A consumer brand wants a large-format desktop 3D printer that melts plastic filament and lays it down in layers. It will be made under contract and sold under the brand's name. The buyers are hobbyists, schools and small workshops that print helmets, housings and tall models in one piece. Price decides the sale in this class, so the printer must be cheap to make for its size.

It stands on an ordinary indoor bench and may run unattended for a day or more. The user operates it at the machine without a computer, levels the print surface by hand without tools, and is told when the filament runs out. Nozzle, filament path and other wearing parts must be replaceable with hand tools. Mains parts must be earthed and out of reach of fingers. One person must be able to lift it.

| Target | Value |
|---|---|
| Yearly volume | 10,000 |
| Largest print | 300 × 300 × 400 mm, up to 2 kg |
| Speed | 180 mm/s in both horizontal directions, 10 mm/s vertical |
| Filament and nozzle | 1.75 mm; 0.4 mm, thread M6 |
| Temperatures | nozzle 250 °C, print surface 100 °C |
| Spool | up to 1.3 kg, bore 52 mm or more, carried by the machine |
| Mains | 230 V, 360 W, IEC 60320 C14 inlet |
| Room in use, with moving parts and leads, without spool | 650 wide × 950 deep × 800 high, mm |
| Mass | 13 kg at most |
| Hand loads | 50 N down on the tip of the spool holder; 50 N on the display; 30 N sideways on the print head |

## Design

**What the numbers ask for**

The heaviest moving load is the print with whatever carries it. A 310 × 310 glass 4 thick weighs 0.96 kg and an aluminium plate 3 thick 0.77 kg. With heater, carriage and wheels I take 2.3 kg, so 4.3 kg with a 2 kg print. I design for 2 m/s², which reaches 180 mm/s in 8 mm.

The other loads come from misuse: hands on spool holder, display and head, and a print that has curled up and jams against the nozzle.

**Move the bed, not the whole roof**

One layout is a closed box in which the bed only sinks and the head moves in both horizontal directions. Round this build space, with some 170 mm more each way for head, bed and drives, its twelve edges take about 6 m of profile, before any guides. The other layout slides the bed front to back under a portal. It takes 4.2 m of profile, and the same profiles are the tracks. Its price is depth, because the bed needs its own length twice. The brief allows 950 mm, so the moving bed wins.

The base is 400 × 460. The portal stands so that the nozzle's line is at 225 from the front, near the middle. The bed then overhangs by 81 in front and 71 behind, and its centre always stays between the legs.

**Tracks that carry 4.3 kg**

Two ground rods 10 mm thick and 510 long, held at their ends, would each sag 21 × 510³ / (48 × 206,000 × 491) = 0.57 mm under the full bed. That is several layers. I use a 20 × 40 V-slot profile, which lies on two cross members 260 apart. POM wheels with two 625 bearings each run on its edges, and eccentric spacers take up the play. The same wheels serve all three axes, 13 in all.

**A portal that is thin front to back**

The uprights are 20 × 40 profiles, 550 long, but only 20 deep in the direction in which the bed shakes them. If a print jams, the bed's motor can push the nozzle with 34 N. Two 8 mm steel stays run from the front of the base to the top bar. They lean 206 over a length of 584. The nozzle rises to 0.8 of the portal's height. If the uprights gave no help, each stay would take 0.8 × 17 × 584 / 206 = 39 N with the head in the middle. With the head at one end, 31 N of push falls on that side, and its stay takes 0.8 × 31 × 584 / 206 = 70 N.

**Keep the feeder off the head**

A feeder on the head grips soft filament better, but adds at least its 280 g motor. The X beam is a 20 × 20 profile, driven upward at its left end only. With half a solid bar's stiffness, a 0.5 kg head at the far end lowers it 5 × 360³ / (12 × 69,000 × 6,670) = 0.04 mm; 0.8 kg would make that 0.07. The feeder therefore sits on the left carriage and pushes through a PTFE tube. Soft filaments and quick retraction suffer for it.

**Force against need**

At 0.82 A rms the 0.4 N m steppers give 0.22 N m and the 0.28 N m one 0.15 N m. Belt pulleys have 20 teeth and a radius of 6.37.

- Bed: 34 N peak, 27 N rated; it needs 4.3 × 2 = 8.6 N and friction.
- Head: 24 N peak, 19 N rated; it needs 1 N and friction.
- Lift: one single-start Tr8 × 2 screw. Its thread climbs only 0.09 against friction of about 0.15, so it holds by itself when power fails. A Tr8 × 8 climbs 0.36, would rely on the motor's detent as well, and could let the hot nozzle sink onto a hand. The flat thread passes on 0.09 / (0.09 + 0.15) = 0.375 of the torque. At 0.82 A it would still press with 259 N, so this motor gets 0.27 A, which gives 0.072 N m and 0.375 × 2π × 0.072 / 0.002 = 85 N peak, 68 N rated, against about 25 N of gantry and head. 10 mm/s takes 5 turns a second.
- Filament: 0.22 N m on a gear of 5.5 radius gives 40 N peak, 33 N rated. The peak makes about 165 bar in the melt; what full speed needs is to be tested.

A second lift screw would hold the beam's right end, but costs another motor and screw. Two pins in the left carriage set the beam level instead, to within 0.1 × 360 / 33 = 1.1 at the right end, which the bed's knobs take up.

**A hot end that hangs on one thin neck**

Heat must stay in the block and strength must not go with it. The stainless heat break has a neck of 4.8 outside and 4.1 inside, 5 long. It passes 16 × 4.89 / 5 / 1000 = 0.016 W/K, or 3.3 W at 210 K. The 34 N jam bends it with 34 × 22 / 5.08 = 147 MPa, against about 240 for cold 303. At the neck's hot end it is 34 × 18 / 5.08 = 120 MPa, where the heat leaves only about 165. The corner there is square; it needs a radius, and a hard jam is to be tested. Apart from the leads, no other metal crosses the 3.5 gap to the heat sink.

The sink's fan draws through louvres. Two blowers have walled ducts to the nozzle, and a silicone sock shields the block.

**A bed that passes over its own motor**

At the rear the bed runs over the Y motor, whose top is 123 above the bench. The glass therefore lies at 135. Four sprung studs with large knobs level it, 4 up or 1 down. A sleeve in each spring stops the bed while its heater still clears the motor by 2.9.

**Mains under the floor**

A bought 24 V, 360 W supply hangs under the base, which 65 mm legs make possible. Its terminals open into an earthed steel box that also holds the main board and the C14 inlet. The frame carries no more than 24 V. Bed (220 W), nozzle heater (40 W) and four fans (8 W) leave 92 W for motors and electronics.

Leads to the gantry rise behind the left upright. The bed's lead hangs in a loop at the rear with a rubber boot at each end. Tube and loom to the head are long enough for the right end of the beam, so in the middle they arch forward.

**Made ten thousand times a year**

- Frame: 6063 profile, sawn, drilled and anodised.
- Plates and brackets: DC01 sheet, mostly 2.5 thick and 1.2 for the box, stamped, bent where needed and powder coated. Bed plate and carriage are stamped from 5052 aluminium, 3 thick. The volume pays for dies. Threads are cut in the sheet or in collars extruded from it, or come with pressed-in nuts, studs and standoffs.
- Cut edges: box sheets, Y rail and cross members are deburred before painting and anodising. Their edges lie out of the user's usual reach, but not out of reach of hands that lift the printer from below. It adds a step to each part.
- Spool arm and screen cradle: S235, 4 thick, because hands lean on them.
- Belt clamps, feeder base and heat sink: slices of their own extrusions.
- Knobs, screen case and spool tube: ABS mouldings. The shroud beside the hot block is PC.
- Bought: motors, supply, display, wheels, belts, lead screw, glass, fans, switches and fasteners.

**Building it and getting back in**

The bed axis is built on its rail and screwed down on the base. Supply and box are joined and wired on the bench with every terminal open from above, then hung as one. The complete gantry is lowered over the uprights; lead screw, top bar and stays follow. The box cover slides out to the rear. With shroud and sock off, the nozzle unscrews from below while a spanner holds the block, and the tube pulls out of push fittings.

**Check against the brief**

- Print size: met in travel, 301.5 × 301.5 × 401.5. Above about 350 the top bar presses down the loom, by over 40 at full height, and then the tube. Their wear and drag are to be tested; they may need another route.
- 2 kg print: met for drive force. The carriage's arms sag, and I estimate 1.5 left over the motor at the lowest setting; to be tested.
- Speeds: met on force; print quality at 180 mm/s to be tested.
- Filament and nozzle: met, 1.75 and 0.4 with M6.
- 250 °C: to be tested. The PTFE tube reaches the nozzle and ages at this limit, so it is a wearing part. Past about 260 it gives off harmful fumes: the firmware needs a cap below that.
- 100 °C: to be tested. Plate and glass alone need about 120 kJ, so heating takes over 9 minutes.
- Spool: met. The tube is 23 thick with a 34 flange.
- Mains: met, 230 V and C14. Heaters and fans take 268 of the 360 W; motors, electronics and the supply's own losses are still to be added up. Finger safety and earthing to be tested.
- Room: met, about 570 × 825 × 690 with the bed's sweep and the leads.
- Mass: I estimate about 11 kg against 13, which one person can lift; the parts' masses are still to be summed.
- Spool holder, 50 N: met in the steel arm, with about 70 MPa of shear against 136. The pull on its two slot nuts, 50 × 136 / 10 = 680 N, and the screw joint in the ABS tube are to be tested.
- Display, 50 N: to be tested. I estimate 208 MPa in the cradle for a press at the window's upper edge, against 235.
- Head, 30 N: missed in position. The X motor holds 24 N, so the head slips and the print shifts; it needs more current, or the brand must allow the slip. The shroud should give about 0.7, to be tested.
- Volume: the processes suit 10,000 a year.
- Use at the machine: met, with touch display, card slot and hand knobs; a filament switch reports the end of the filament.
- Wearing parts: met. Nozzle, tube, drive gear, wheels and belts are held by threads, push fittings or hooks, and none is glued.
- Unattended: not shown. The bed has a thermal fuse, but the nozzle heater only a current fuse; it needs a thermal cut-off of its own, and a day's run is to be tested.
- Bench: the legs end in bare profile; feet aren't in the model yet.
- Low cost: not costed; parts and assembly must be priced before release.

One more weak spot stays open: the motors run open loop, so a jam loses position. The brand must say whether the printer has to detect that.

design.py (build123d, millimetres) builds the pieces and their assembly, and ends with product, the parts list, where each made piece names the folder of its shop programs. Its other words: bodies: what moves as one, the first standing still; joins: how the copies of a body hold; joints: a tree, each at 0 in the pose drawn; stops: copies that meet at the end of a range; couples: gears, screws, belts and cables; followers: pushed along until they touch; springs: their two ends; cables: drawn only; order: each copy with the way it comes from, and how far; show: about six seconds of the product at work; carries: the load of its use; yearly: how many are made in a year; spec: the ratings, loads, sizes and flows of such a product; drives: what moves each axis; tools: tool points with their payload. Part 1 of 4:

FILE: design.py
import math
from functools import cache

from build123d import *


UP, DOWN, FRONT, BACK, LEFT, RIGHT = (0, 0, 1), (0, 0, -1), (0, -1, 0), (0, 1, 0), (-1, 0, 0), (1, 0, 0)
SIDES = (-1, 1)
ON_BASE = (Align.CENTER, Align.CENTER, Align.MIN)
HANGING = (Align.CENTER, Align.CENTER, Align.MAX)
PITCH = {2: 0.4, 3: 0.5, 4: 0.7, 5: 0.8, 6: 1}  # ISO coarse threads
CLEAR = {3: 3.4, 4: 4.5, 5: 5.5}  # clearance holes
POINT, LEAD_IN = 0.6, math.tan(math.radians(30))  # depth of a drill's point for each mm of radius; flare of a 60 degree cone

# Sheet: each is bent with an inside radius of one thickness, unless the bend is given its own
THICK, PLATE, THIN, SKIN = 4, 2.5, 1.5, 1.2
COLLAR = {2: 0.7, 3: 1}  # height of the extruded collars that lengthen threads in sheet
STANDOFF_D, BUSH_D = 4.2, 7.1  # self-clinching standoffs: M3; M4 and M5

# V-slot profile, 20 series
CELL = 20
HALF = CELL / 2
SLOT_V, SLOT_MOUTH, SLOT_WIDE, SLOT_FLOOR = 9.2, 6.2, 11, 5.5
SLOT_LIP, SLOT_DEEP = 1.8, 6.2
CORE_HOLE, CORE_TAP, PROFILE_R = 4.2, 15, 1.5
CELLS = (-HALF, HALF)  # the two cores of a 20 x 40
SINK_D, SINK_DEEP = 9, 6.5  # counterbore for an M5 cap screw
END_CAP_T, END_CAP_PEG = 3, 6

# Frame
FRAME_W, FRAME_L, LEG_H, POST_H = 400, 460, 65, 550
EDGE = FRAME_W / 2
RAIL_X, RAIL_Z, DECK = EDGE - CELL, LEG_H + HALF, LEG_H + CELL
CROSS_L, CROSS_Y = FRAME_W - 4 * CELL, (100, FRAME_L - 100)
LEG_Y = (HALF, FRAME_L - HALF)
POST_Y, POST_TOP = 282, DECK + POST_H
FRAME_TOP = POST_TOP + CELL

# Stays
STAY_D, STAY_L, STAY_TAP = 8, 550, 16
STAY_FOOT, STAY_HEAD = (10, 97), (216, 643)  # y and z of the two eyes
EYE_D, EYE_W, EYE_SHANK = 12, 6, 30  # DIN 444 M5
EYE_BUSH_L = 5
FOOT_SCREW_Y, FOOT_L, FOOT_TAB, FOOT_RISE = (8, 28), 38, 22, 30
ARM_REACH, ARM_DROP, ARM_STEP = 74, 22, 4.5

# V-wheels on 625 bearings
WHEEL_D, WHEEL_W, WHEEL_TIP, WHEEL_RIB = 24, 10.2, 5.8, 1
BEARING_625, BEARING_623 = (5, 16, 5), (3, 10, 4)  # bore, outside, width
WHEEL_FACE = WHEEL_RIB / 2 + BEARING_625[2]
WHEEL_PRELOAD, TIGHT = 0.05, 0.06  # of a wheel on its rail; of a press fit in plastic
WHEEL_OFF = WHEEL_D / 2 - (SLOT_V - WHEEL_TIP) / 2 - WHEEL_PRELOAD  # from the profile's face to the axle
WHEEL_20, WHEEL_40 = HALF + WHEEL_OFF, CELL + WHEEL_OFF
SPACER_D, SPACER_BORE, SPACER_L, SPACER_EDGE = 8, 5.2, 9, 0.2
STAND = WHEEL_FACE + SPACER_L  # from the wheel's middle to its plate
THROW, SPIGOT_D, SPIGOT_HOLE, AXLE_HOLE = 0.7, 7.1, 7.2, 5.2  # eccentric spacer

# NEMA 17 steppers
NEMA_W, NEMA_HOLES, NEMA_PILOT, NEMA_TAP = 42.3, 31, 22, 4.5
SHAFT_D, SHAFT_L, SHAFT_FLAT = 5, 24, 2
MOTOR_L, X_MOTOR_L, PILOT_HOLE = 40, 34, 22.4
NEMA = [(a * NEMA_HOLES / 2, b * NEMA_HOLES / 2) for a in SIDES for b in SIDES]
SOCKET_OUT, SOCKET_UP, PLUG_OUT = 6, 5, 3  # JST PH 6 at the rear cap

# GT2 belts on 20 teeth
PULLEY_TEETH, PULLEY_D, PULLEY_FLANGE, PULLEY_GAP, PULLEY_HUB = 20, 12.22, 16, 7.4, 7.6
PULLEY_SCREW = -(PULLEY_GAP + PULLEY_HUB) / 2
BELT_PITCH, BELT_W, BELT_T = 2, 6, 1.4
FERRULE_L, FERRULE_WALL = 8, 0.5  # crimped on each end of a belt
BELT_IN = PULLEY_D / 2
BELT_OUT = BELT_IN + BELT_T
IDLER_W, IDLER_FLANGE = 10, 18

# Pin-plunger microswitch, 20 x 10 x 6.4, on a board with a JST PH 2 socket
SWITCH_L, SWITCH_H, SWITCH_T, SWITCH_HOLES, SWITCH_SEAT = 20, 10, 6.4, 9.5, 7.5
BUTTON_D, BUTTON_OUT, BUTTON_PRESS, SWITCH_WASHER = 3, 2, 0.7, 1.5
SWITCH_BOARD, SWITCH_SOCKET_X, SWITCH_SOCKET, SWITCH_PLUG = 1.6, -7, (5.9, 4.8), (4.7, 3.6)

# Cable ties, and the rubber boots at both ends of the bed's loop
TIE_W, TIE_T, TIE_HOLE, TIE_SLOT = 2.5, 1, 4, (7, 3)
BED_LEAD_D, BOOT_D, BOOT_TIP, BOOT_L = 7, 9.5, 8.4, 65

# The planes of gantry and nozzle, from which the bed's travel counts
TRAVEL, HEIGHT, SPARE = 300, 400, 1.5  # each axis runs a little further than it prints, at the end away from its switch
GANTRY_Y = POST_Y - STAND  # back face of the two front plates
REAR_Y = POST_Y + STAND
BEAM_Y = GANTRY_Y - PLATE - HALF
HEAD_Y = BEAM_Y - STAND - PLATE  # front face of the head plate; the head's y counts from it
HOT_Y = -12.5

# Y axis and bed
BED_W, BED_T, GLASS_T, BED_R, BED_Y, GLASS_TOP = 310, 3, 4, 3, 207, 135
BED_Z = GLASS_TOP - GLASS_T - BED_T
MAT_W, MAT_T = 288, 1
MAT_LEADS, MAT_PAD = (-94, 60), (20, 30, 3.5)  # the pad covers the thermal fuse and the joints of the leads
BED_BOOT_Y, BED_TIE_Y = 95, (100, 116)  # the lead's boot is tied to an arm of the carriage, and reaches past its edge
BED_PROBE, BED_PROBE_X = (4, 25, 0.6), -79  # film thermistor
LEVEL_X, LEVEL_Y = 120, 130
LEVELS = [(a * LEVEL_X, b * LEVEL_Y) for b in SIDES for a in SIDES]
Y_RAIL_FRONT, Y_RAIL_L, Y_RAIL_Z = -18, 510, DECK + HALF
Y_WHEEL_Y, Y_RANGE = 60, (HEAD_Y + HOT_Y - BED_Y - TRAVEL / 2 - SPARE, HEAD_Y + HOT_Y - BED_Y + TRAVEL / 2)
CARRIAGE_T, CARRIAGE_Z = 3, Y_RAIL_Z + STAND
CARRIAGE_X, CARRIAGE_Y, CARRIAGE_EAR, CARRIAGE_WINDOW = 45, 85, 11, (40, 80)
Y_PULLEY_Z = CARRIAGE_Z - BELT_OUT
Y_IDLER_Y, Y_MOTOR_Y = -28, 517
Y_FORK_FRONT, Y_FORK_H, Y_FORK_SCREW = -42, 24, -10
Y_FORK_END = BED_Y + Y_RANGE[0] - Y_WHEEL_Y - math.sqrt((WHEEL_D / 2) ** 2 - (WHEEL_OFF - PLATE) ** 2)  # stops the front wheels
Y_PLATE_FRONT, Y_PLATE_SCREWS = 450, (472, 485)
Y_LIP_END, Y_LIP_W = 490, 12  # a lip under the rail sets the motor's height
Y_SWITCH_Y = BED_Y + Y_RANGE[1] + Y_WHEEL_Y + math.sqrt((WHEEL_D / 2) ** 2 - (WHEEL_OFF - PLATE - SWITCH_T / 2 - BUTTON_D / 2) ** 2) + BUTTON_OUT - BUTTON_PRESS
GRIP_STUDS, GRIP_X, GRIP_W = (-17, -8), (-23, 6), 14  # belt grips under the carriage, at the ends of its window
GRIP_Y = (CARRIAGE_WINDOW[1] + GRIP_W) / 2
SPRING_D, SPRING_WIRE, SPRING_FREE = 8, 1, 25
SPRING_L = BED_Z - CARRIAGE_Z - CARRIAGE_T
BED_DROP, BED_STOP_D, BED_STOP_BORE = 1, 5.7, 4.1  # a sleeve in each spring stops the bed above the Y motor
KNOB_D, KNOB_TEETH, KNOB_NOTCH, KNOB_RIM, KNOB_NECK, KNOB_WALL, KNOB_SKIRT = 70, 24, 2, 8, 5.5, 2, 1
KNOB_HUB, KNOB_HUB_L, KNOB_ROOF, KNOB_WINDOW, KNOB_WINDOWS = 12, 9, 3.5, 14, 19  # the hub is moulded round an M4 nut
CLIP_X, CLIP_W, CLIP_T, CLIP_TOP, CLIP_UNDER, CLIP_PINCH = 83, 26, 0.6, 3.5, 9, 0.2

# Z axis and gantry; x of the gantry's plates counts from the upright's middle, z from the beam's
BEAM_Z, NOZZLE_DROP = 516, 47
Z_RANGE = (GLASS_TOP + NOZZLE_DROP - BEAM_Z, GLASS_TOP + NOZZLE_DROP - BEAM_Z + HEIGHT + SPARE)
LEFT_WHEELS = [(-WHEEL_40, 41), (-WHEEL_40, -35), (WHEEL_40, 0)]
RIGHT_WHEELS = [(WHEEL_40, 36), (WHEEL_40, -36), (-WHEEL_40, 0)]
BEAM_LEFT_SCREWS, BEAM_RIGHT_SCREWS = (-4, 9), (-2, 11)  # the head of the inner right one stops the head plate
BEAM_PINS, BEAM_PIN, BEAM_PIN_COLLAR, BEAM_PIN_HOLE = (-14, 19), (4, 12), 4.12, 4.1  # pins in the left plate set the beam level
BEAM_BUSH_L, BEAM_BUSH_SEAT = 6, (7.2, 3)  # standoffs that locate the right plate in the beam
BEAM_POCKET_D, BEAM_POCKET, BEAM_KEY_HOLE = 11.5, 6.5, 5  # room for the inner wheels' bolt heads
SCREW_Y, SCREW_D, SCREW_LEAD, SCREW_L = 317, 8, 2, 490  # Tr8 x 2, single start: it holds the gantry without power
NUT_FLANGE, NUT_FLANGE_T, NUT_BODY, NUT_L, NUT_HOLES, NUT_SCREW_HOLE = 22, 3.5, 10.2, 15, 16, 3.5
Z_MOTOR_Z, Z_BRACKET_H, Z_BRACKET_SCREW = 127, 24, 15
COUPLING_D, COUPLING_L, COUPLING_Z, COUPLING_SCREWS = 19, 25, 139, (5, 20)
Z_SWITCH_Z = BEAM_Z + Z_RANGE[0] + LEFT_WHEELS[1][1] - math.sqrt((WHEEL_D / 2) ** 2 - (WHEEL_OFF - PLATE - SWITCH_T / 2 - BUTTON_D / 2) ** 2) - BUTTON_OUT + BUTTON_PRESS
Z_PLATE_H, Z_PLATE_SCREW = 36, 26  # down from the switch's top

# X axis
HEAD_X = -1
X_RANGE = (-TRAVEL / 2 - HEAD_X, TRAVEL / 2 + SPARE - HEAD_X)
X_MOTOR_X, X_IDLER_X, BELT_RISE = -45, 31.5, 0.5
X_TENSION = 4.5  # the idler plate slides so far on its screws
GUARD_W, GUARD_H, GUARD_OUT, GUARD_TONGUE, GUARD_FOOT, GUARD_SCREW = 16, 40, 29, 26, 31, 26.5
HEAD_WHEELS = [(-20, WHEEL_20), (20, WHEEL_20), (0, -WHEEL_20)]
HEAD_LEFT, HEAD_RIGHT, HEAD_TOP, HEAD_BOTTOM, HEAD_FINGER = -48, 37.5, 33, -28, -51
X_SWITCH_X = -TRAVEL / 2 + HEAD_FINGER - BUTTON_OUT + BUTTON_PRESS
HEAD_NOTCH = 5.5  # half its height: it passes over the idler plate's screws
CLAMP_X, CLAMP_L, CLAMP_Z, CLAMP_ARM, CLAMP_TAP, CLAMP_SCREWS = 18.5, 12, -15, 6, 7, (-3, 3)

# Hot end, MK8 pattern, with the PTFE tube down to the nozzle
SINK_OFF, SINK_STANDOFF, SINK_SPACER_BORE = 7.5, 8, 4.3  # the sink bears on two spacers, which slip over shorter standoffs
SINK_W, SINK_T, SINK_H, SINK_TOP, SINK_CORE, SINK_HEAD, SINK_FOOT = 26, 15, 30, 4, 10, 8, 5
SINK_FINS, SINK_FIN, SINK_SCREWS = 4, 1.5, 14
SINK_PITCH, SINK_AXIS = (SINK_H - SINK_HEAD - SINK_FOOT + SINK_FIN) / (SINK_FINS + 1), -SINK_OFF - HOT_Y
BREAK_D, BREAK_COLD, BREAK_NECK, BREAK_HOT, BREAK_WAIST, BREAK_MOUTH = 6, 10, 5, 5, 4.8, 5.5
BREAK_SHANK, BREAK_PLAY, BREAK_EDGE, BREAK_SCREW_Z = 7, 0.04, 0.5, -20
BREAK_ROOT, BREAK_GROOVE_D, BREAK_GROOVE_W = 1, 6.4, 3.2  # radius from neck to shank; a groove for the set screw's tip
BLOCK_W, BLOCK_H, BLOCK_FRONT, BLOCK_BACK, BLOCK_Z = 20, 10, 14, 9, -34.5
SOCK_T, SOCK_LIP, SOCK_WINDOW, SOCK_SLOTS, SOCK_SLOT_Z = 1.5, 1, 7.4, (4.5, 3), -2
HEATER_D, HEATER_Y, PROBE_D, PROBE_L, PROBE_Y, PROBE_SCREW = 6, -8, 3, 12, 5.7, -6
NOZZLE_L, NOZZLE_THREAD, NOZZLE_HEX, NOZZLE_BORE = 13, 6, 4, 2
BREAK_Z, BREAK_L = NOZZLE_L - NOZZLE_DROP, BREAK_HOT + BREAK_NECK + BREAK_COLD  # it seals on the nozzle's end
BREAK_GROOVE = [BREAK_SCREW_Z - BREAK_Z + a * BREAK_GROOVE_W / 2 for a in SIDES]  # its flanks, from the hot end
TUBE_D, TUBE_SEAT, FITTING_L, FITTING_THREAD, TAP_PAST = 4, 4.1, 14, 5, 2

# Shroud and fans
SHROUD_HALF, SHROUD_TOP, SHROUD_DEEP, WALL, DRAFT = 38, 15, 48, 2, 1
EDGE_R, ROOT_R = 1.2, 0.8  # outside and inside corners of the mouldings
SHUT_OFF = math.tan(math.radians(3))  # lean of a notch's sides, along which the halves of a mould shut on each other
SHROUD_CORNERS = [(SHROUD_HALF, SHROUD_TOP, 3), (SHROUD_HALF, -34, 10), (21, -44.5, 6), (9, -36.5, 6)]
LOUVRES, LOUVRE_PITCH, LOUVRE_W, LOUVRE_SHORT, LOUVRE_H, LOUVRE_TOP = 8, 4.8, 40, 24, 2.2, 8.3
EAR_X, EAR_Z, EAR_T, EAR_W, EAR_R = -43.5, (0, -22), 3, 9, 1.5
HOOK_Z, HOOK_W, HOOK_L, HOOK_TONGUE, HOOK_GRIP, HOOK_PLAY = -20, 13, 5, 5.5, 1.4, 0.2  # an eye on the right wall slips over a tongue of the head plate
TOP_NOTCH, MOUTH, OUTLETS = (-21, 8, 22), (-15, 15, 33), (-21, 21, 25)  # left and right at the closed end, and length from the back
DUCT = [(24, SHROUD_TOP), (24, -32), (12, -40)]  # middle of the wall that parts a blower from the hot end and turns its air to the nozzle's tip
DUCT_GAP, RIB, RIB_DRAFT = (-19, -8, 5.5), 1.4, 0.5  # the gap passes a blower's leads and a clamp screw's head
FAN_W, FAN_T, FAN_HOLES, FAN_Z, FAN_BOSS, FAN_PLAY, FAN_COLLAR = 40, 10, 32, -8.2, 6, 0.2, 8
BLOWER_Y, BLOWER_Z, BLOWER_HOLES, GILLS, GILL_PITCH, GILL_W = -20.5, -9, 35, 6, 4.6, 2.4
LOOM_D, LOOM_X, LOOM_TIE_Z = 9, -16, 8  # the loom is tied to the head plate

# Feeder, MK8 pattern; its sizes count from the motor's axis on the shelf
SHELF_Z, FEED_X, FEED_Y = 42.5, 36, 333
FEED_W, FEED_PLATE, FEED_WALL, FEED_H, FEED_HOLE, FEED_SCREW_HOLE = 42, 4, 13.5, 18, 12, 3.2
FILAMENT_Y, FILAMENT_Z, FILAMENT_HOLE = -6.3, 10, 2.5
FUNNEL_D, FUNNEL_BORE, FEED_TAP, FEED_DRILL = 6.5, 2, 6.5, 8  # the funnel takes the filament from the gear into the tube
LEVER_HOLE, LEVER_MOUTH = 4, 6  # the filament passes straight with the lever pressed home
GEAR_D, GEAR_L, GEAR_Z, GEAR_TEETH, GEAR_SCREW = 11, 13, 6, 26, 10
PIVOT = (-NEMA_HOLES / 2, -NEMA_HOLES / 2)
PINCH = (0, -(GEAR_D + BEARING_623[1]) / 2)
SLEEVE_D, SLEEVE_BORE, SLEEVE_L = 4.9, 3.2, FEED_H - FEED_PLATE
LEVER_BOSS, LEVER_T, LEVER_END, LEVER_PLAY, LEVER_NOSE, LEVER_BORE = 10, 6, 30, 0.2, 7, 5
LEVER_STEP = FILAMENT_Z + BEARING_623[2] / 2 + 0.5
FEED_SPRING_Y, FEED_SPRING_Z, FEED_SPRING_FREE, FEED_POCKET_D, FEED_POCKET = 10.5, 11, 34, 8.5, 5
FEED_WALL_X = FEED_W / 2 - FEED_WALL
FEED_SEAT_X = FEED_WALL_X + FEED_POCKET
FEED_SPRING_L = FEED_SEAT_X - (PIVOT[0] - LEVER_BOSS / 2 + LEVER_T)
SENSOR_X, SENSOR_SIZE, SENSOR_SCREWS, SENSOR_SCREW_Y = -42, (32, 24, 13), 20, 11
LOOM_TIE, SHELF_BACK = (50, 361), 368  # x and y of the loom's tie on the shelf

# Touch screen; its sizes count along the slope from the lower edge of its face
SCREEN_X, SCREEN_FOOT, SCREEN_TILT = -254.5, (1, 20), 45
CASE_W, CASE_L, CASE_T, BEZEL_T, CASE_R = 84, 136, 18.5, 4, 3
WINDOW, WINDOW_AT = (56, 97), 72.5  # 1 wider all round than the panel's live area, 53.9 x 95
PANEL, DISPLAY_BOARD, DISPLAY_AT, DISPLAY_DEEP = (67, 105, 5), (74, 123, 1.6), 70.5, 7.5  # 4.3 inch module; its glass stays 0.5 off the bezel
DISPLAY_HOLES = [(a * 33, s) for a in SIDES for s in (13, 128)]
CASE_SCREWS, CASE_POST_FLOOR, DISPLAY_PLUG = [(a * 35, s) for a in SIDES for s in (46, 64)], 3, 28
BEZEL_PILOT, BEZEL_SKIN, CASE_WELL = 1.8, 1.4, 5
CRADLE_W, CRADLE_TOP, CRADLE_DROP, CRADLE_ARM, CRADLE_TAB, CRADLE_TAB_IN = 101, 25, 21, 11, (38, 72), 28
CRADLE_TIP = 7.5  # below the screen's face; an arm's tip is wide enough to lie across the brake's die

# Spool holder; its arm turns outward at the end of its foot
SPOOL_KNEE, SPOOL_TURN, SPOOL_OUT, SPOOL_RISE, SPOOL_END = 438, 45, 93, 112, 12
SPOOL_FOOT, SPOOL_SCREWS = 39, (-30, -12)
SPOOL_L, SPOOL_D, SPOOL_FLANGE, SPOOL_LIP, SPOOL_DRAFT = 92, 21, 34, 2.5, 0.7

# Supply, 215 x 115 x 50, with M4 holes 150 x 25 in each side
PSU_L, PSU_W, PSU_H, PSU_RIGHT, PSU_FRONT = 215, 115, 50, 158, 163
PSU_HOLES_Y, PSU_HOLES_Z, PSU_TAP, PSU_STEP, PSU_SHELF = (32.5, 182.5), (12.5, 37.5), 6, 16, 12
PSU_TERMINALS = {name: -18 - 9.5 * k for k, name in enumerate(("L", "N", "PE", "0V a", "0V b", "0V c", "24V a", "24V b", "24V c"))}
HANGER_W, HANGER_BOTTOM = 22, 21

# Control box; its z counts from its underside
BOX_HALF, BOX_FRONT, BOX_Z = 159.5, 361, 8
BOX_H, BOX_WALL_H = LEG_H - BOX_Z, 52
LID_PLAY, LID_FRONT, LID_LIP, LID_LIPS = 0.5, 365, 12, ((-150, -120), (-60, 150))
LID_Z = BOX_H - LID_PLAY - SKIN  # its underside
BOX_EAR, BOX_EAR_SCREW = (4, 20), 9
FRONT_LIP, FRONT_LIP_SCREWS = (-150, -30), (-135, -45)
SILL_H = LEG_H - PSU_H - BOX_Z - 0.3  # the front wall's low part shuts the gap under the supply
CHEEK_FOOT, CHEEK_FRONT, CHEEK_RELIEF = 14, 338, 1.5  # a cheek of the front wall is screwed to the supply's left side
LID_SCREWS = [(x, 49.5) for x in (-135, 0, 135)]
INLET, INLET_CUT, INLET_HOLES, INLET_DEEP = (100, 27), (47, 27.5), 58, 24  # IEC 60320 C14
EARTH_STUD, LID_STUD = (50, 415), (40, 425)
BOX_FAN, REAR_VENTS, REAR_VENT_PITCH, REAR_VENT = (-75, 27), (-22, 33), 7, (16, 3)  # air comes in at the front, over the drivers, and leaves at the back
SIDE_PORT, REAR_PORT, PORT_D, PORT_BORE = (420, 35), (-92, 35), 28, 22  # grommets
TAB_TOP, TAB_NECK, TAB_W, TAB_TIE, TAB_L, TAB_RELIEF = LID_Z - SKIN, 12, 18, 30.5, 38, 3  # a tab over each grommet takes a cable tie
BOARD_X, BOARD_Y, BOARD_W, BOARD_L, BOARD_T, BOARD_R, BOARD_HOLES, STANDOFF_L = -50, 418, 140, 80, 1.6, 3, (130, 70), 8
USB_X, CARD_X = 12, 38  # along the board's rear edge
CARD_TONGUE = (20, 4.5)  # it carries the microSD socket through the wall, so that a latched card stands 2.2 proud
PLUGS = {  # middle of each socket on the board
    "X motor": (-48, -35), "Z motor": (-27, -35), "Feed motor": (-6, -35), "Y motor": (15, -35),
    "Head": (-64.5, -9), "Screen": (-64.5, 19), "X switch": (-55, 0), "Z switch": (-55, 10), "Filament": (-55, 20),
    "Y switch": (-50, 35), "Bed probe": (-39, 35), "Box fan": (-28, 35), "Supply": (62, -15), "Bed": (62, 13),
}


# ---------------------------------------------------------------- features


def seat(point, way, x=None):
    """A place whose z axis points along way."""
    return Plane(origin=point, z_dir=way, x_dir=x).location


def across(y):
    """A sketch plane for x and z, which extrudes toward the front."""
    return Plane.XZ.offset(-y)


def along(x):
    """A sketch plane for y and z, which extrudes toward the right."""
    return Plane.YZ.offset(x)


def outline(*corners, mode=Mode.ADD):
    """Adds a polygon to the sketch; a third number is that corner's radius."""
    face = Face(Wire.make_polygon([corner[:2] for corner in corners]))
    for x, y, radius in (corner for corner in corners if len(corner) == 3):
        face = face.fillet_2d(radius, [min(face.vertices(), key=lambda v: math.hypot(v.X - x, v.Y - y))])
    add(face, mode=mode)


def mirrored(*half):
    """The corners of an outline that is symmetric about the sketch's upright axis."""
    return [*half, *((-x, *rest) for x, *rest in reversed(half))]


def holes(points, diameter):
    with Locations(*points):
        Circle(diameter / 2, mode=Mode.SUBTRACT)


def block(xs, ys, zs, mode=Mode.ADD):
    with Locations((min(xs), min(ys), min(zs))):
        Box(*(abs(b - a) for a, b in (xs, ys, zs)), align=Align.MIN, mode=mode)


def ring(diameter, z0, z1, mode=Mode.ADD):
    with Locations((0, 0, z0)):
        Cylinder(diameter / 2, z1 - z0, align=ON_BASE, mode=mode)


def boss(points, way, diameter, height, mode=Mode.ADD, draft=DRAFT):
    """Drafted bosses or cored holes, with the given diameter at the point."""
    with Locations(*(seat(point, way) for point in points)):
        Cone(diameter / 2, diameter / 2 - height * math.tan(math.radians(draft)), height, align=ON_BASE, mode=mode)


def drill(points, way, diameter, depth):
    with Locations(*(seat(point, way) for point in points)):
        Cylinder(diameter / 2, depth, align=ON_BASE, mode=Mode.SUBTRACT)


def tap(points, way, size, depth):
    """Blind threads, drilled three pitches deeper."""
    drill(points, way, size, depth)
    drill(points, way, size - PITCH[size], depth + 3 * PITCH[size])


def cone(points, way, diameter, depth):
    """Drill points and countersinks, with the given diameter at the point."""
    with Locations(*(seat(point, way) for point in points)):
        Cone(diameter / 2, 0, depth, align=ON_BASE, mode=Mode.SUBTRACT)


def bend(centre, axis, length, start, end, thickness, radius=None):
    """A bend about the line from centre along axis, between the directions start and end."""
    centre, axis, start, end = map(Vector, (centre, axis, start, end))
    inner = centre + start * (radius or thickness)
    outer = inner + start * thickness
    section = Face(Wire.make_polygon([inner, outer, outer + axis * length, inner + axis * length]))
    revolve(section, Axis(centre, start.cross(end)), start.get_angle(end))


def collars(points, way, size, thickness):
    """Threads in collars that are extruded from the face of a sheet."""
    with Locations(*(seat(point, way) for point in points)):
        ring(size + thickness, 0, COLLAR[size])
        ring(size, -thickness, COLLAR[size], Mode.SUBTRACT)


def hexagon(flats, z0, z1, mode=Mode.ADD):
    with BuildSketch(Plane.XY.offset(z0)) as sketch:
        RegularPolygon(flats / 2, 6, major_radius=False)
    extrude(sketch.sketch, amount=z1 - z0, mode=mode)


def turned(*corners):
    """Revolves an outline of radii and heights about z."""
    with BuildSketch(Plane.XZ) as sketch:
        outline(*corners)
    revolve(sketch.sketch, Axis.Z)


# ---------------------------------------------------------------- profiles


@cache
def slot_section(cells):
    """V-slot section, one or two cells wide; the face toward -y has no slots."""
    lip, floor = HALF - SLOT_LIP, HALF - SLOT_DEEP
    chamber = [(SLOT_FLOOR / 2, floor), (SLOT_WIDE / 2, floor + (SLOT_WIDE - SLOT_FLOOR) / 2), (SLOT_WIDE / 2, lip)]
    mouth = [(SLOT_MOUTH / 2, lip), (SLOT_MOUTH / 2, HALF - (SLOT_V - SLOT_MOUTH) / 2), (SLOT_V / 2, HALF)]
    with BuildSketch() as section:
        RectangleRounded(CELL * len(cells), CELL, PROFILE_R)
        with Locations(*(Pos(x, 0) for x in cells), Pos(cells[0], 0) * Rot(0, 0, 90), Pos(cells[-1], 0) * Rot(0, 0, -90)):
            outline(*mirrored(*chamber, *mouth), mode=Mode.SUBTRACT)
        with Locations(*(Pos(x, 0) * Rot(0, 0, 180) for x in cells)):
            outline(*mirrored(*chamber), mode=Mode.SUBTRACT)
        if len(cells) == 2:
            neck = HALF - SLOT_WIDE / 2 - THIN
            waist = [(SLOT_DEEP, SLOT_FLOOR / 2), (neck, SLOT_FLOOR / 2 + SLOT_DEEP - neck), (neck, lip)]
            outline(*mirrored(*((x, -y) for x, y in reversed(waist)), *waist), mode=Mode.SUBTRACT)
        holes([(x, 0) for x in cells], CORE_HOLE)
    return section.sketch


def tapped_ends(*ends):
    for z, way in ends:
        drill([(x, 0, z) for x in CELLS], way, 5, CORE_TAP)


def counterbored(points, way, through):
    drill(points, way, CLEAR[5], through)
    drill(points, way, SINK_D, SINK_DEEP)


def rail_holes(side):
    """Where the screws for legs, upright and cross members enter a side rail."""
    return {
        "legs": [(x, -HALF, y) for x in CELLS for y in LEG_Y],
        "upright": [(x, HALF, POST_Y) for x in CELLS],
        "cross": [(side * CELL, 0, y + c) for y in CROSS_Y for c in CELLS],
    }


def side_rail(side):
    at = rail_holes(side)
    with BuildPart() as rail:
        extrude(slot_section(CELLS), amount=FRAME_L)
        drill([(x, 0, 0) for x in CELLS], UP, 5, HALF)
        counterbored(at["legs"], BACK, CELL)
        counterbored(at["upright"], FRONT, CELL)
        counterbored(at["cross"], (-side, 0, 0), 2 * CELL)
    return rail.part


def make_left_rail():
    return side_rail(-1)


def make_right_rail():
    return side_rail(1)


def make_cross_member():
    with BuildPart() as member:
        extrude(slot_section(CELLS), amount=CROSS_L)
        tapped_ends((0, UP), (CROSS_L, DOWN))
        drill([(0, HALF, CROSS_L / 2 + c) for c in CELLS], FRONT, CLEAR[4], CELL)
    return member.part


def make_front_leg():
    with BuildPart() as leg:
        extrude(slot_section(CELLS), amount=LEG_H)
        tapped_ends((LEG_H, DOWN))
    return leg.part


def make_rear_leg():
    with BuildPart() as leg:
        add(make_front_leg())
        drill([(x, -HALF, BOX_Z + BOX_EAR_SCREW) for x in CELLS], BACK, CLEAR[4], CELL)
    return leg.part


def make_upright():
    with BuildPart() as post:
        extrude(slot_section(CELLS), amount=POST_H)
        tapped_ends((0, UP), (POST_H, DOWN))
    return post.part


def make_y_rail():
    with BuildPart() as rail:
        extrude(slot_section(CELLS), amount=Y_RAIL_L)
    return rail.part


def make_top_bar():
    """Its x points down when it is fitted."""
    with BuildPart() as bar:
        extrude(slot_section((0,)), amount=EDGE, both=True)
        drill([(-HALF, 0, side * RAIL_X + c) for side in SIDES for c in CELLS], RIGHT, CLEAR[5], CELL)
    return bar.part


def make_x_beam():
    with BuildPart() as beam:
        extrude(slot_section((0,)), amount=EDGE, both=True)
        axles = [(0, HALF, side * (RAIL_X - WHEEL_40)) for side in SIDES]
        drill(axles, FRONT, BEAM_KEY_HOLE, CELL)
        drill(axles, FRONT, BEAM_POCKET_D, BEAM_POCKET)
        screws = [(0, HALF, RAIL_X + x) for x in BEAM_RIGHT_SCREWS]
        drill(screws, FRONT, CLEAR[4], CELL)
        drill(screws, FRONT, *BEAM_BUSH_SEAT)
        drill([(0, HALF, x - RAIL_X) for x in BEAM_PINS], FRONT, BEAM_PIN_HOLE, HALF)
    return beam.part


# ---------------------------------------------------------------- stays


def make_stay():
    with BuildPart() as rod:
        Cylinder(STAY_D / 2, STAY_L)
        for end in SIDES:
            tap([(0, 0, end * STAY_L / 2)], (0, 0, -end), 5, STAY_TAP)
    return rod.part


def make_stay_foot():
    with BuildPart() as foot:
        with BuildSketch(along(0)):
            outline((0, -HALF, 1.5), (FOOT_L, -HALF, 3), (FOOT_L, HALF, 3), (FOOT_TAB, HALF, 2), (FOOT_TAB, FOOT_RISE, 8), (0, FOOT_RISE, 8))
            holes([(y, 0) for y in FOOT_SCREW_Y], CLEAR[4])
            holes([(STAY_FOOT[0], STAY_FOOT[1] - RAIL_Z)], BUSH_D)
        extrude(amount=PLATE)
    return foot.part


def make_right_stay_arm():
    """It lies on the end of the top bar, folds down over its front and reaches forward to the stay."""
    inner, face = -2 * CELL, -HALF - PLATE
    root = face - 2 * PLATE
    with BuildPart() as arm:
        with BuildSketch():
            outline((inner, -HALF), (-PLATE, -HALF), (-PLATE, HALF, 2), (inner, HALF, 2))
            holes([(-CELL + c, 0) for c in CELLS], CLEAR[5])
        extrude(amount=PLATE)
        bend((inner, -HALF, -PLATE), RIGHT, -PLATE - inner, UP, FRONT, PLATE)
        with BuildSketch(across(face)):
            outline((inner, -PLATE), (inner, -ARM_DROP, 2), (-PLATE, -ARM_DROP), (-PLATE, -PLATE))
        extrude(amount=PLATE)
        bend((-PLATE, root, -ARM_DROP), UP, ARM_DROP - ARM_STEP, BACK, RIGHT, PLATE)
        with BuildSketch(along(0)):
            outline((root, -ARM_DROP), (-ARM_REACH, -ARM_DROP, 8), (-ARM_REACH, -ARM_STEP, 8), (root, -ARM_STEP))
            holes([(STAY_HEAD[0] - POST_Y, STAY_HEAD[1] - FRAME_TOP)], BUSH_D)
        extrude(amount=PLATE)
    return arm.part


def make_left_stay_arm():
    with BuildPart() as arm:
        add(make_right_stay_arm())
        mirror(about=Plane.YZ, mode=Mode.REPLACE)
    return arm.part


def make_end_plate():
    with BuildPart() as plate:
        with BuildSketch(across(0)):
            RectangleRounded(2 * CELL, CELL, PROFILE_R)
            holes([(x, 0) for x in CELLS], CLEAR[5])
        extrude(amount=PLATE)
    return plate.part


def spacer(length, diameter=SPACER_D, bore=SPACER_BORE):
    with BuildPart() as bush:
        Cylinder(diameter / 2, length, align=ON_BASE)
        chamfer(bush.edges().filter_by(GeomType.CIRCLE), SPACER_EDGE)
        Hole(bore / 2)
    return bush.part


X_IDLER_SPACER, Y_IDLER_SPACER = HALF - IDLER_W / 2, CELL - IDLER_W / 2


def make_wheel_spacer():
    return spacer(SPACER_L)


def make_x_idler_spacer():
    return spacer(X_IDLER_SPACER)


def make_y_idler_spacer():
    return spacer(Y_IDLER_SPACER)


def make_sleeve():
    return spacer(SLEEVE_L, SLEEVE_D, SLEEVE_BORE)


def make_bed_stop():
    return spacer(SPRING_L - BED_DROP, BED_STOP_D, BED_STOP_BORE)


def make_sink_spacer():
    return spacer(SINK_OFF, SPACER_D, SINK_SPACER_BORE)


# ---------------------------------------------------------------- Y axis and bed


def motor_holes(x, y):
    holes([(x, y)], PILOT_HOLE)
    holes([(x + a, y + b) for a, b in NEMA], CLEAR[3])


def make_y_idler_fork():
    """Its y is the frame's, its z counts from the rail's middle."""
    root, top = Y_FORK_FRONT + 2 * PLATE, Y_FORK_H - HALF
    with BuildPart() as fork:
        block((PLATE - CELL, CELL - PLATE), (Y_FORK_FRONT, Y_FORK_FRONT + PLATE), (-HALF, top))
        for side in SIDES:
            bend((side * (CELL - PLATE), root, -HALF), UP, Y_FORK_H, FRONT, (side, 0, 0), PLATE)
            with BuildSketch(along(side * CELL)):
                outline((root, -HALF), (Y_FORK_END, -HALF, 3), (Y_FORK_END, top, 3), (root, top))
                holes([(Y_IDLER_Y, Y_PULLEY_Z - Y_RAIL_Z)], AXLE_HOLE)
                holes([(Y_FORK_SCREW, 0)], CLEAR[4])
            extrude(amount=side * PLATE)
    return fork.part


def make_y_motor_plate():
    """Its y and z count from the motor's axis."""
    half, rail, front = NEMA_W / 2, Y_RAIL_Z - Y_PULLEY_Z, Y_PLATE_FRONT - Y_MOTOR_Y
    end, knee = Y_LIP_END - Y_MOTOR_Y, rail - HALF + PROFILE_R
    with BuildPart() as plate:
        with BuildSketch(along(0)):
            outline((front, knee), (end, knee), (end, knee + 2, 1.5), (-half, knee + 2, 1.5), (-half, -half, 2), (half, -half, 4), (half, half, 4), (-half, half, 4), (-half, rail + HALF, 2), (front, rail + HALF, 2))
            motor_holes(0, 0)
            holes([(y - Y_MOTOR_Y, rail) for y in Y_PLATE_SCREWS], CLEAR[4])
            holes([(Y_SWITCH_Y + SWITCH_SEAT - Y_MOTOR_Y, rail + a * SWITCH_HOLES / 2) for a in SIDES], 2)
        extrude(amount=-PLATE)
        bend((PROFILE_R, front, knee), BACK, end - front, LEFT, DOWN, PLATE, PROFILE_R)
        with BuildSketch(Plane.XY.offset(rail - HALF)):
            outline((PROFILE_R, front), (Y_LIP_W, front, 2), (Y_LIP_W, end, 2), (PROFILE_R, end))
        extrude(amount=-PLATE)
    return plate.part


def make_bed_carriage():
    ear, arm = CARRIAGE_EAR, 2 * CARRIAGE_EAR
    quarter = [(CARRIAGE_X, 35, 15), (LEVEL_X + ear, LEVEL_Y - ear, 10), (LEVEL_X + ear, LEVEL_Y + ear, 10), (LEVEL_X - ear, LEVEL_Y + ear, 10), (CARRIAGE_X + 5 - arm, CARRIAGE_Y, 15)]
    with BuildPart() as plate:
        with BuildSketch():
            outline(*mirrored(*((x, -y, r) for x, y, r in reversed(quarter)), *quarter))
            holes(LEVELS, CLEAR[4])
            holes([(-WHEEL_40, b * Y_WHEEL_Y) for b in SIDES], AXLE_HOLE)
            holes([(WHEEL_40, b * Y_WHEEL_Y + THROW) for b in SIDES], SPIGOT_HOLE)
            holes([(x, b * GRIP_Y) for x in GRIP_STUDS for b in SIDES], CLEAR[3])
            with Locations(*((MAT_LEADS[0] + a * (BOOT_D + TIE_SLOT[1]) / 2, y) for a in SIDES for y in BED_TIE_Y)):
                SlotOverall(*TIE_SLOT, rotation=90, mode=Mode.SUBTRACT)
            RectangleRounded(*CARRIAGE_WINDOW, 12, mode=Mode.SUBTRACT)
        extrude(amount=CARRIAGE_T)
    return plate.part


def make_belt_grip():
    """With the carriage it forms a slot that is open to the right: the Y belt is hooked in sideways, and the ferrule on its end bears on the edge."""
    with BuildPart() as grip:
        with BuildSketch():
            with Locations((sum(GRIP_X) / 2, 0)):
                RectangleRounded(GRIP_X[1] - GRIP_X[0], GRIP_W, 2)
            holes([(x, 0) for x in GRIP_STUDS], 3)
        extrude(amount=THIN)
    return grip.part


def make_bed_plate():
    with BuildPart() as plate:
        with BuildSketch():
            RectangleRounded(BED_W, BED_W, BED_R)
            holes(LEVELS, 4)  # flush studs
        extrude(amount=BED_T)
    return plate.part


def coil(length):
    with BuildPart() as spring:
        Cylinder(SPRING_D / 2, length, align=ON_BASE)
        Hole(SPRING_D / 2 - SPRING_WIRE)
    return spring.part


def make_bed_spring():
    return coil(SPRING_L)


def make_feeder_spring():
    return coil(FEED_SPRING_L)


KNOB_NUT = Pos(0, 0, -KNOB_ROOF) * Rot(180, 0, 0)


def make_levelling_knob():
    step, tip, root = 360 / KNOB_TEETH, KNOB_D / 2, KNOB_D / 2 - KNOB_NOTCH
    teeth = [(r * math.cos(math.radians(step * (k + part))), r * math.sin(math.radians(step * (k + part)))) for k in range(KNOB_TEETH) for part, r in ((-0.35, root), (-0.25, tip), (0.25, tip), (0.35, root))]
    web, nut = -KNOB_NECK - KNOB_WALL, KNOB_NUT * make_nut(4)
    with BuildPart() as knob:
        with BuildSketch(Plane.XY.offset(-KNOB_NECK)):
            outline(*teeth)
        extrude(amount=-KNOB_RIM, taper=DRAFT)
        boss([(0, 0, -KNOB_NECK - KNOB_RIM)], UP, 2 * (root - KNOB_SKIRT), KNOB_RIM - KNOB_WALL, Mode.SUBTRACT)
        boss([(0, 0, -KNOB_NECK)], UP, KNOB_HUB, KNOB_NECK)
        boss([(0, 0, web)], DOWN, KNOB_HUB, KNOB_HUB_L + web)
        fillet(knob.edges().filter_by(GeomType.CIRCLE).filter_by_position(Axis.Z, web, -KNOB_NECK), ROOT_R)
        with PolarLocations(KNOB_WINDOWS, 6):
            Hole(KNOB_WINDOW / 2)
        add(nut, mode=Mode.SUBTRACT)
        Hole(CLEAR[4] / 2)
    return knob.part


# ---------------------------------------------------------------- Z axis and gantry


def wheel_holes(wheels, eccentric=SPIGOT_HOLE, shift=(0, THROW)):
    holes(wheels[:2], AXLE_HOLE)
    holes([(wheels[2][0] + shift[0], wheels[2][1] + shift[1])], eccentric)


def make_z_motor_bracket():
    half, wall = NEMA_W / 2, POST_Y + HALF - SCREW_Y
    root = wall + 2 * PLATE
    with BuildPart() as bracket:
        with BuildSketch():
            outline(*mirrored((half, root), (half, half, 4)))
            motor_holes(0, 0)
        extrude(amount=PLATE)
        bend((-half, root, 2 * PLATE), RIGHT, NEMA_W, DOWN, FRONT, PLATE)
        with BuildSketch(across(wall + PLATE)):
            outline(*mirrored((half, 2 * PLATE), (half, Z_BRACKET_H, 4)))
            holes([(x, Z_BRACKET_SCREW) for x in CELLS], CLEAR[4])
        extrude(amount=PLATE)
    return bracket.part


def make_z_switch_plate():
    with BuildPart() as plate:
        with BuildSketch(along(0)):
            outline(*mirrored((HALF, -Z_PLATE_H, 3), (HALF, -1, 3)))
            holes([(a * SWITCH_HOLES / 2, -SWITCH_SEAT) for a in SIDES], 2)
            holes([(0, -Z_PLATE_SCREW)], CLEAR[4])
        extrude(amount=-PLATE)
    return plate.part


def make_left_gantry_plate():
    top = POST_TOP + CELL - ARM_DROP - BEAM_Z - Z_RANGE[1]  # meets the stay arm at the top of the travel
    with BuildPart() as plate:
        with BuildSketch(across(0)):
            outline((-33, top, 8), (-15, top, 6), (-15, 9, 2), (40, 9, 3), (40, -8, 3), (-3, -48, 4), (-32, -48, 4), (-69, -20, 3), (-69, 20, 3))
            motor_holes(X_MOTOR_X, BELT_RISE)
            wheel_holes(LEFT_WHEELS)
            holes([(x, 0) for x in BEAM_LEFT_SCREWS], CLEAR[4])
            holes([(x, 0) for x in BEAM_PINS], BEAM_PIN[0])
            with Locations((-10, -36)):
                SlotOverall(*TIE_SLOT, mode=Mode.SUBTRACT)
        extrude(amount=PLATE)
        collars([(X_MOTOR_X, 0, a * GUARD_SCREW) for a in SIDES], BACK, 3, PLATE)
    return plate.part


def make_right_gantry_plate():
    ear, top = WHEEL_40 + WHEEL_D / 2, RIGHT_WHEELS[0][1] + WHEEL_D / 2
    with BuildPart() as plate:
        with BuildSketch(across(0)):
            outline((-40, 9, 3), (-40, -7, 3), (24, -top, 12), (ear, -top, 11), (ear, -25, 8), (24, -14, 3), (24, 14, 3), (ear, 25, 8), (ear, top, 11), (26, top, 10), (-12, 9, 3))
            wheel_holes(RIGHT_WHEELS)
            holes([(x, 0) for x in BEAM_RIGHT_SCREWS], BUSH_D)
            with Locations((9, -29)):
                SlotOverall(*TIE_SLOT, mode=Mode.SUBTRACT)
        extrude(amount=PLATE)
    return plate.part


def make_feeder_bracket():
    """The rear plate of the left carriage, with the shelf for nut, feeder and filament switch; y counts from its front face."""
    left, right, knee, root = -17, 43, SHELF_Z - 2 * PLATE, 2 * PLATE
    screw, feed, tie, back = (y - REAR_Y for y in (SCREW_Y, FEED_Y, LOOM_TIE[1], SHELF_BACK))
    with BuildPart() as bracket:
        with BuildSketch(across(PLATE)):
            outline((left, knee), (right, knee), (right, -8, 5), (15, -30, 5), (-17, -30, 3), (-23, -44, 5), (-39, -44, 6), (-39, -24, 3), (-21.5, -24, 2), (-21.5, 25, 2), (-39, 25, 3), (-39, 54, 3), (-21, 54, 3), (-21, knee - 4, 1.5), (left, knee - 4, 1.5))
            wheel_holes(LEFT_WHEELS, 6.6, (0, 0))
        extrude(amount=PLATE)
        bend((left, root, knee), RIGHT, right - left, FRONT, UP, PLATE)
        with BuildSketch(Plane.XY.offset(SHELF_Z - PLATE)):
            outline((left, root), (right, root), (right, 11, 2), (59, 13, 4), (59, back, 4), (36, back, 4), (30, 60, 3), (12, 60, 4), (6, 49, 4), (-60, 49, 4), (-60, 21, 4), (left, 21, 3))
            motor_holes(FEED_X, feed)
            holes([(0, screw)], NUT_BODY + 0.4)
            holes([(a * NUT_HOLES / 2, screw) for a in SIDES], NUT_SCREW_HOLE)
            with Locations((LOOM_TIE[0], tie)):
                SlotOverall(*TIE_SLOT, mode=Mode.SUBTRACT)
        extrude(amount=PLATE)
        collars([(SENSOR_X + a * SENSOR_SCREWS / 2, feed + FILAMENT_Y + SENSOR_SCREW_Y, SHELF_Z - PLATE) for a in SIDES], DOWN, 3, PLATE)
    return bracket.part


def make_pulley_guard():
    """Its x counts from the X motor's axis, its y from the gantry plate's front."""
    half, knee = GUARD_W / 2, GUARD_H / 2 - 2 * THIN
    with BuildPart() as guard:
        with BuildSketch(across(THIN - GUARD_OUT)):
            outline((-half, -knee), (half + 7, -knee, 6), (GUARD_TONGUE, -8, 8), (GUARD_TONGUE, 8, 8), (half + 7, knee, 6), (-half, knee))
        extrude(amount=THIN)
        collars([(X_SWITCH_X - SWITCH_SEAT + RAIL_X - X_MOTOR_X, -GUARD_OUT, a * SWITCH_HOLES / 2) for a in SIDES], FRONT, 2, THIN)
        for side in SIDES:
            bend((-half, 2 * THIN - GUARD_OUT, side * knee), RIGHT, GUARD_W, FRONT, (0, 0, side), THIN)
            block((-half, half), (2 * THIN - GUARD_OUT, -2 * THIN), (side * (knee + THIN), side * GUARD_H / 2))
            bend((-half, -2 * THIN, side * (GUARD_H / 2 + THIN)), RIGHT, GUARD_W, (0, 0, -side), BACK, THIN)
            with BuildSketch(across(0)):
                outline(*mirrored((half, side * (GUARD_H / 2 + THIN)), (half, side * GUARD_FOOT, 3)))
                holes([(0, side * GUARD_SCREW)], CLEAR[3])
            extrude(amount=THIN)
    return guard.part


def make_x_idler_plate():
    start, end = BEAM_RIGHT_SCREWS[0] - 10, X_IDLER_X + 7
    with BuildPart() as plate:
        with BuildSketch(across(0)):
            outline((start, -HALF, 2), (end, -HALF, 6), (end, HALF, 6), (start, HALF, 2))
            with Locations(*((x, 0) for x in BEAM_RIGHT_SCREWS)):
                SlotCenterToCenter(X_TENSION, CLEAR[4], mode=Mode.SUBTRACT)
            holes([(X_IDLER_X, BELT_RISE)], AXLE_HOLE)
        extrude(amount=PLATE)
    return plate.part

# ---------------------------------------------------------------- head


def make_head_plate():
    stop = RAIL_X + BEAM_RIGHT_SCREWS[0] - CAP[4][0] / 2 - HEAD_X - X_RANGE[1]
    wall = SHROUD_HALF - WALL
    side, low, high = wall - HOOK_PLAY, HOOK_Z - HOOK_TONGUE / 2, HOOK_Z + HOOK_TONGUE / 2
    lobes = mirrored((-side, -35, 6), (OUTLETS[0], -44, 6), (MOUTH[0], -39, 1.5), (MOUTH[0], HEAD_BOTTOM, 2))  # they shut the rear ends of the shroud's ducts
    tongue = [(side, low, 0.6), (wall + HOOK_GRIP, low, 0.6), (wall + HOOK_GRIP, high, 0.6), (side, high, 0.6)]
    notch = [(side, -HEAD_NOTCH, 1.5), (stop, -HEAD_NOTCH, 2), (stop, HEAD_NOTCH, 2), (HEAD_RIGHT, HEAD_NOTCH, 1.5)]
    with BuildPart() as plate:
        with BuildSketch(across(PLATE)):
            outline((HEAD_LEFT, HEAD_BOTTOM, 3), (-side, HEAD_BOTTOM, 2), *lobes, *tongue, *notch, (HEAD_RIGHT, HEAD_TOP, 12), (-32, HEAD_TOP, 12), (-32, 14, 2), (HEAD_LEFT, 14, 3),
                    (HEAD_LEFT, 4), (HEAD_FINGER, 4, 1.5), (HEAD_FINGER, -4, 1.5), (HEAD_LEFT, -4))
            wheel_holes(HEAD_WHEELS, shift=(THROW, 0))
            holes([(a * SINK_SCREWS / 2, 0) for a in SIDES], STANDOFF_D)
            holes([(a * CLAMP_X + x, CLAMP_Z) for a in SIDES for x in CLAMP_SCREWS], CLEAR[3])
            holes([(LOOM_X + a * (LOOM_D + TIE_T) / 2, LOOM_TIE_Z) for a in SIDES], TIE_HOLE)
        extrude(amount=PLATE)
        collars([(EAR_X, PLATE, z) for z in EAR_Z], BACK, 3, PLATE)
    return plate.part


def make_belt_clamp():
    """It is forked on the belt beyond the beam's end and slides into the lower slot, where the ferrule bears on it; y and z count from the beam's middle."""
    neck, jaw, wing, sole = SLOT_MOUTH / 2 - 0.45, SLOT_DEEP - HALF - 0.4, 4.4, SLOT_LIP - HALF + 0.35
    inner, outer, back = BELT_RISE - BELT_IN, BELT_RISE - BELT_OUT, -BELT_W / 2 - 0.05
    top, bottom = CLAMP_Z + CLAMP_ARM / 2, CLAMP_Z - CLAMP_ARM / 2
    with BuildPart() as clamp:
        with BuildSketch(along(0)):
            outline((-STAND, bottom), (neck, bottom), (neck, outer), (back, outer), (back, inner), (neck, inner), (neck, jaw), (-neck, jaw),
                    (-wing, jaw - wing + neck), (-wing, sole), (-neck, sole), (-neck, top), (-STAND, top))
        extrude(amount=CLAMP_L / 2, both=True)
        tap([(x, -STAND, CLAMP_Z) for x in CLAMP_SCREWS], BACK, 3, CLAMP_TAP)
    return clamp.part


SINK_BORE = BREAK_Z + BREAK_L - SINK_TOP + SINK_H - POINT * (BREAK_SHANK - BREAK_MOUTH) / 2  # the heat break seats in the drill's point


def fin_section():
    with BuildSketch(across(SINK_AXIS)) as section:
        with Locations((0, -SINK_H / 2)):
            Rectangle(SINK_CORE, SINK_H)
        with Locations((0, -SINK_HEAD / 2)):
            Rectangle(SINK_W, SINK_HEAD)
        with Locations((0, SINK_FOOT / 2 - SINK_H)):
            Rectangle(SINK_W, SINK_FOOT)
        with Locations(*((0, SINK_FIN / 2 - SINK_HEAD - (k + 1) * SINK_PITCH) for k in range(SINK_FINS))):
            Rectangle(SINK_W, SINK_FIN)
        fillet(section.vertices(), 0.5)
    return section.sketch


def make_heat_sink():
    """Its z axis is the filament's; its top is at z = 0."""
    with BuildPart() as sink:
        extrude(fin_section(), amount=SINK_T)
        Hole((6 - PITCH[6]) / 2)
        drill([(0, 0, 0)], DOWN, 6, FITTING_THREAD + TAP_PAST)
        drill([(0, 0, -SINK_H)], UP, BREAK_SHANK, SINK_BORE)
        cone([(0, 0, SINK_BORE - SINK_H)], UP, BREAK_SHANK, POINT * BREAK_SHANK / 2)
        drill([(0, SINK_AXIS - SINK_T, BREAK_SCREW_Z - SINK_TOP)], BACK, 3, SINK_T - SINK_AXIS)
        drill([(a * SINK_SCREWS / 2, SINK_AXIS, -SINK_TOP) for a in SIDES], FRONT, CLEAR[3], SINK_T)
    return sink.part


def make_heat_break():
    """M6 into the heater block, which hangs on it alone; the tube runs through it and butts on the nozzle.

    The shank goes into the heat sink with heat-sink paste; the block is turned square, and the set screw is tightened into the groove with 0.3 N m.
    """
    out, waist, shank, neck, edge = BREAK_D / 2, BREAK_WAIST / 2, (BREAK_SHANK - BREAK_PLAY) / 2, BREAK_HOT + BREAK_NECK, BREAK_EDGE
    mouth, bore, groove, (low, high) = BREAK_MOUTH / 2, TUBE_SEAT / 2, BREAK_GROOVE_D / 2, BREAK_GROOVE
    with BuildPart() as throat:
        turned((bore, 0), (out - edge, 0), (out, edge), (out, BREAK_HOT), (waist, BREAK_HOT), (waist, neck, BREAK_ROOT), (shank, neck),
               (shank, low), (groove, low), (groove, high), (shank, high),
               (shank, BREAK_L - POINT * (shank - mouth)), (mouth, BREAK_L), (bore, BREAK_L - (mouth - bore) / LEAD_IN))
    return throat.part


def make_heater_block():
    with BuildPart() as hot:
        block((-BLOCK_W / 2, BLOCK_W / 2), (-BLOCK_FRONT, BLOCK_BACK), (-BLOCK_H / 2, BLOCK_H / 2))
        Hole(BREAK_D / 2)
        drill([(-BLOCK_W / 2, HEATER_Y, 0)], RIGHT, HEATER_D, BLOCK_W)
        drill([(-BLOCK_W / 2, PROBE_Y, 0)], RIGHT, PROBE_D, BLOCK_W)
        drill([(0, -BLOCK_FRONT, 0)], BACK, 3, BLOCK_FRONT + HEATER_Y)
        drill([(PROBE_SCREW, PROBE_Y, -BLOCK_H / 2)], UP, 3, BLOCK_H / 2)
    return hot.part


def sock_form(wall):
    """The heater block with a wall round it, and a lip on top."""
    with BuildPart() as form:
        block((-BLOCK_W / 2 - wall, BLOCK_W / 2 + wall), (-BLOCK_FRONT - wall, BLOCK_BACK + wall), (-BLOCK_H / 2 - wall, BLOCK_H / 2 + SOCK_LIP))
    return form.part


def sock_slots(reach):
    """Two slots for the leads, which widen upward; they reach so far beyond the block's left side."""
    top = BLOCK_H / 2 + SOCK_LIP
    with BuildPart() as slots:
        with BuildSketch(along(SOCK_LIP - BLOCK_W / 2)):
            for y, width in zip((HEATER_Y, PROBE_Y), SOCK_SLOTS):
                with Locations((y, 0)):
                    outline(*mirrored((width / 2, SOCK_SLOT_Z), (width / 2 + (top - SOCK_SLOT_Z) * SHUT_OFF, top)))
        extrude(amount=SOCK_LIP + reach, dir=LEFT)
    return slots.part


def make_block_sock():
    """It is stretched over the heater block from below, and keeps its heat from the fans and their air from it."""
    half, top = BLOCK_W / 2, BLOCK_H / 2
    with BuildPart() as sock:
        add(sock_form(SOCK_T))
        fillet(sock.edges() - sock.faces().sort_by(Axis.Z)[-1].edges(), SOCK_T)
        block((-half, half), (-BLOCK_FRONT, BLOCK_BACK), (-top, top), Mode.SUBTRACT)
        block((SOCK_LIP - half, half - SOCK_LIP), (SOCK_LIP - BLOCK_FRONT, BLOCK_BACK - SOCK_LIP), (top, top + SOCK_LIP), Mode.SUBTRACT)
        drill([(0, 0, -top)], DOWN, SOCK_WINDOW, SOCK_T)  # for the nozzle
        add(sock_slots(SOCK_T), mode=Mode.SUBTRACT)
    return sock.part


SLOPE = math.tan(math.radians(DRAFT))
FAN_Y = WALL + FAN_BOSS - SHROUD_DEEP
NOTCH_Z = {UP: SHROUD_TOP - 5, DOWN: -30}


@cache
def shroud_form(inset):
    """The shroud's drafted body, less a wall of the given thickness."""
    with BuildPart() as form:
        with BuildSketch(across(0)):
            outline(*mirrored(*SHROUD_CORNERS))
            if inset:
                offset(amount=-inset)
        extrude(amount=SHROUD_DEEP - inset, taper=DRAFT)
        if not inset:
            fillet(form.faces().sort_by(Axis.Y)[0].edges(), EDGE_R)
    return form.part


def shroud_notch(size, way):
    """An opening that widens toward the back, from inside the shroud up through its top or down through its floor."""
    left, right, length = size
    flare = length * SHUT_OFF
    with BuildPart() as notch:
        with BuildSketch(Plane.XY.offset(NOTCH_Z[way])):
            outline((left - flare, 0), (right + flare, 0), (right, -length, 1.5), (left, -length, 1.5))
        extrude(amount=SHROUD_DEEP, dir=way)
    return notch.part


def shroud_rib(corners, root, height):
    """A wall that stands on the inside of the front, along the given line."""
    with BuildPart() as rib:
        with BuildSketch(across(WALL / 2 - SHROUD_DEEP)):
            with BuildLine():
                FilletPolyline(*corners, radius=4) if len(corners) > 2 else Line(*corners)
            trace(line_width=root)
        extrude(amount=-WALL / 2 - height, taper=RIB_DRAFT)
        add(shroud_form(0), mode=Mode.INTERSECT)
    return rib.part


@cache
def duct_wall(side):
    return shroud_rib([(side * x, z) for x, z in DUCT], WALL, SHROUD_DEEP - WALL)


def shroud_rooms():
    """The hollow for the hot end and the two ducts beside it, with all corners rounded."""
    with BuildPart() as rooms:
        add(shroud_form(WALL))
        for side in SIDES:
            add(duct_wall(side), mode=Mode.SUBTRACT)
        fillet(rooms.edges().filter_by_position(Axis.Y, -SHROUD_DEEP, -WALL), ROOT_R)
    return rooms.part


def blower_seat(side):
    """The middle of a blower's outer face, on the drafted side wall; z points inward and y down."""
    return seat((side * (SHROUD_HALF - WALL + BLOWER_Y * SLOPE), BLOWER_Y, BLOWER_Z), (-side, SLOPE, 0), (SLOPE, side, 0))


def blower_screws(side):
    """Upper rear and lower front corner: a head at the upper front one would touch the stay."""
    return [(a * side * BLOWER_HOLES / 2, -a * BLOWER_HOLES / 2) for a in SIDES]
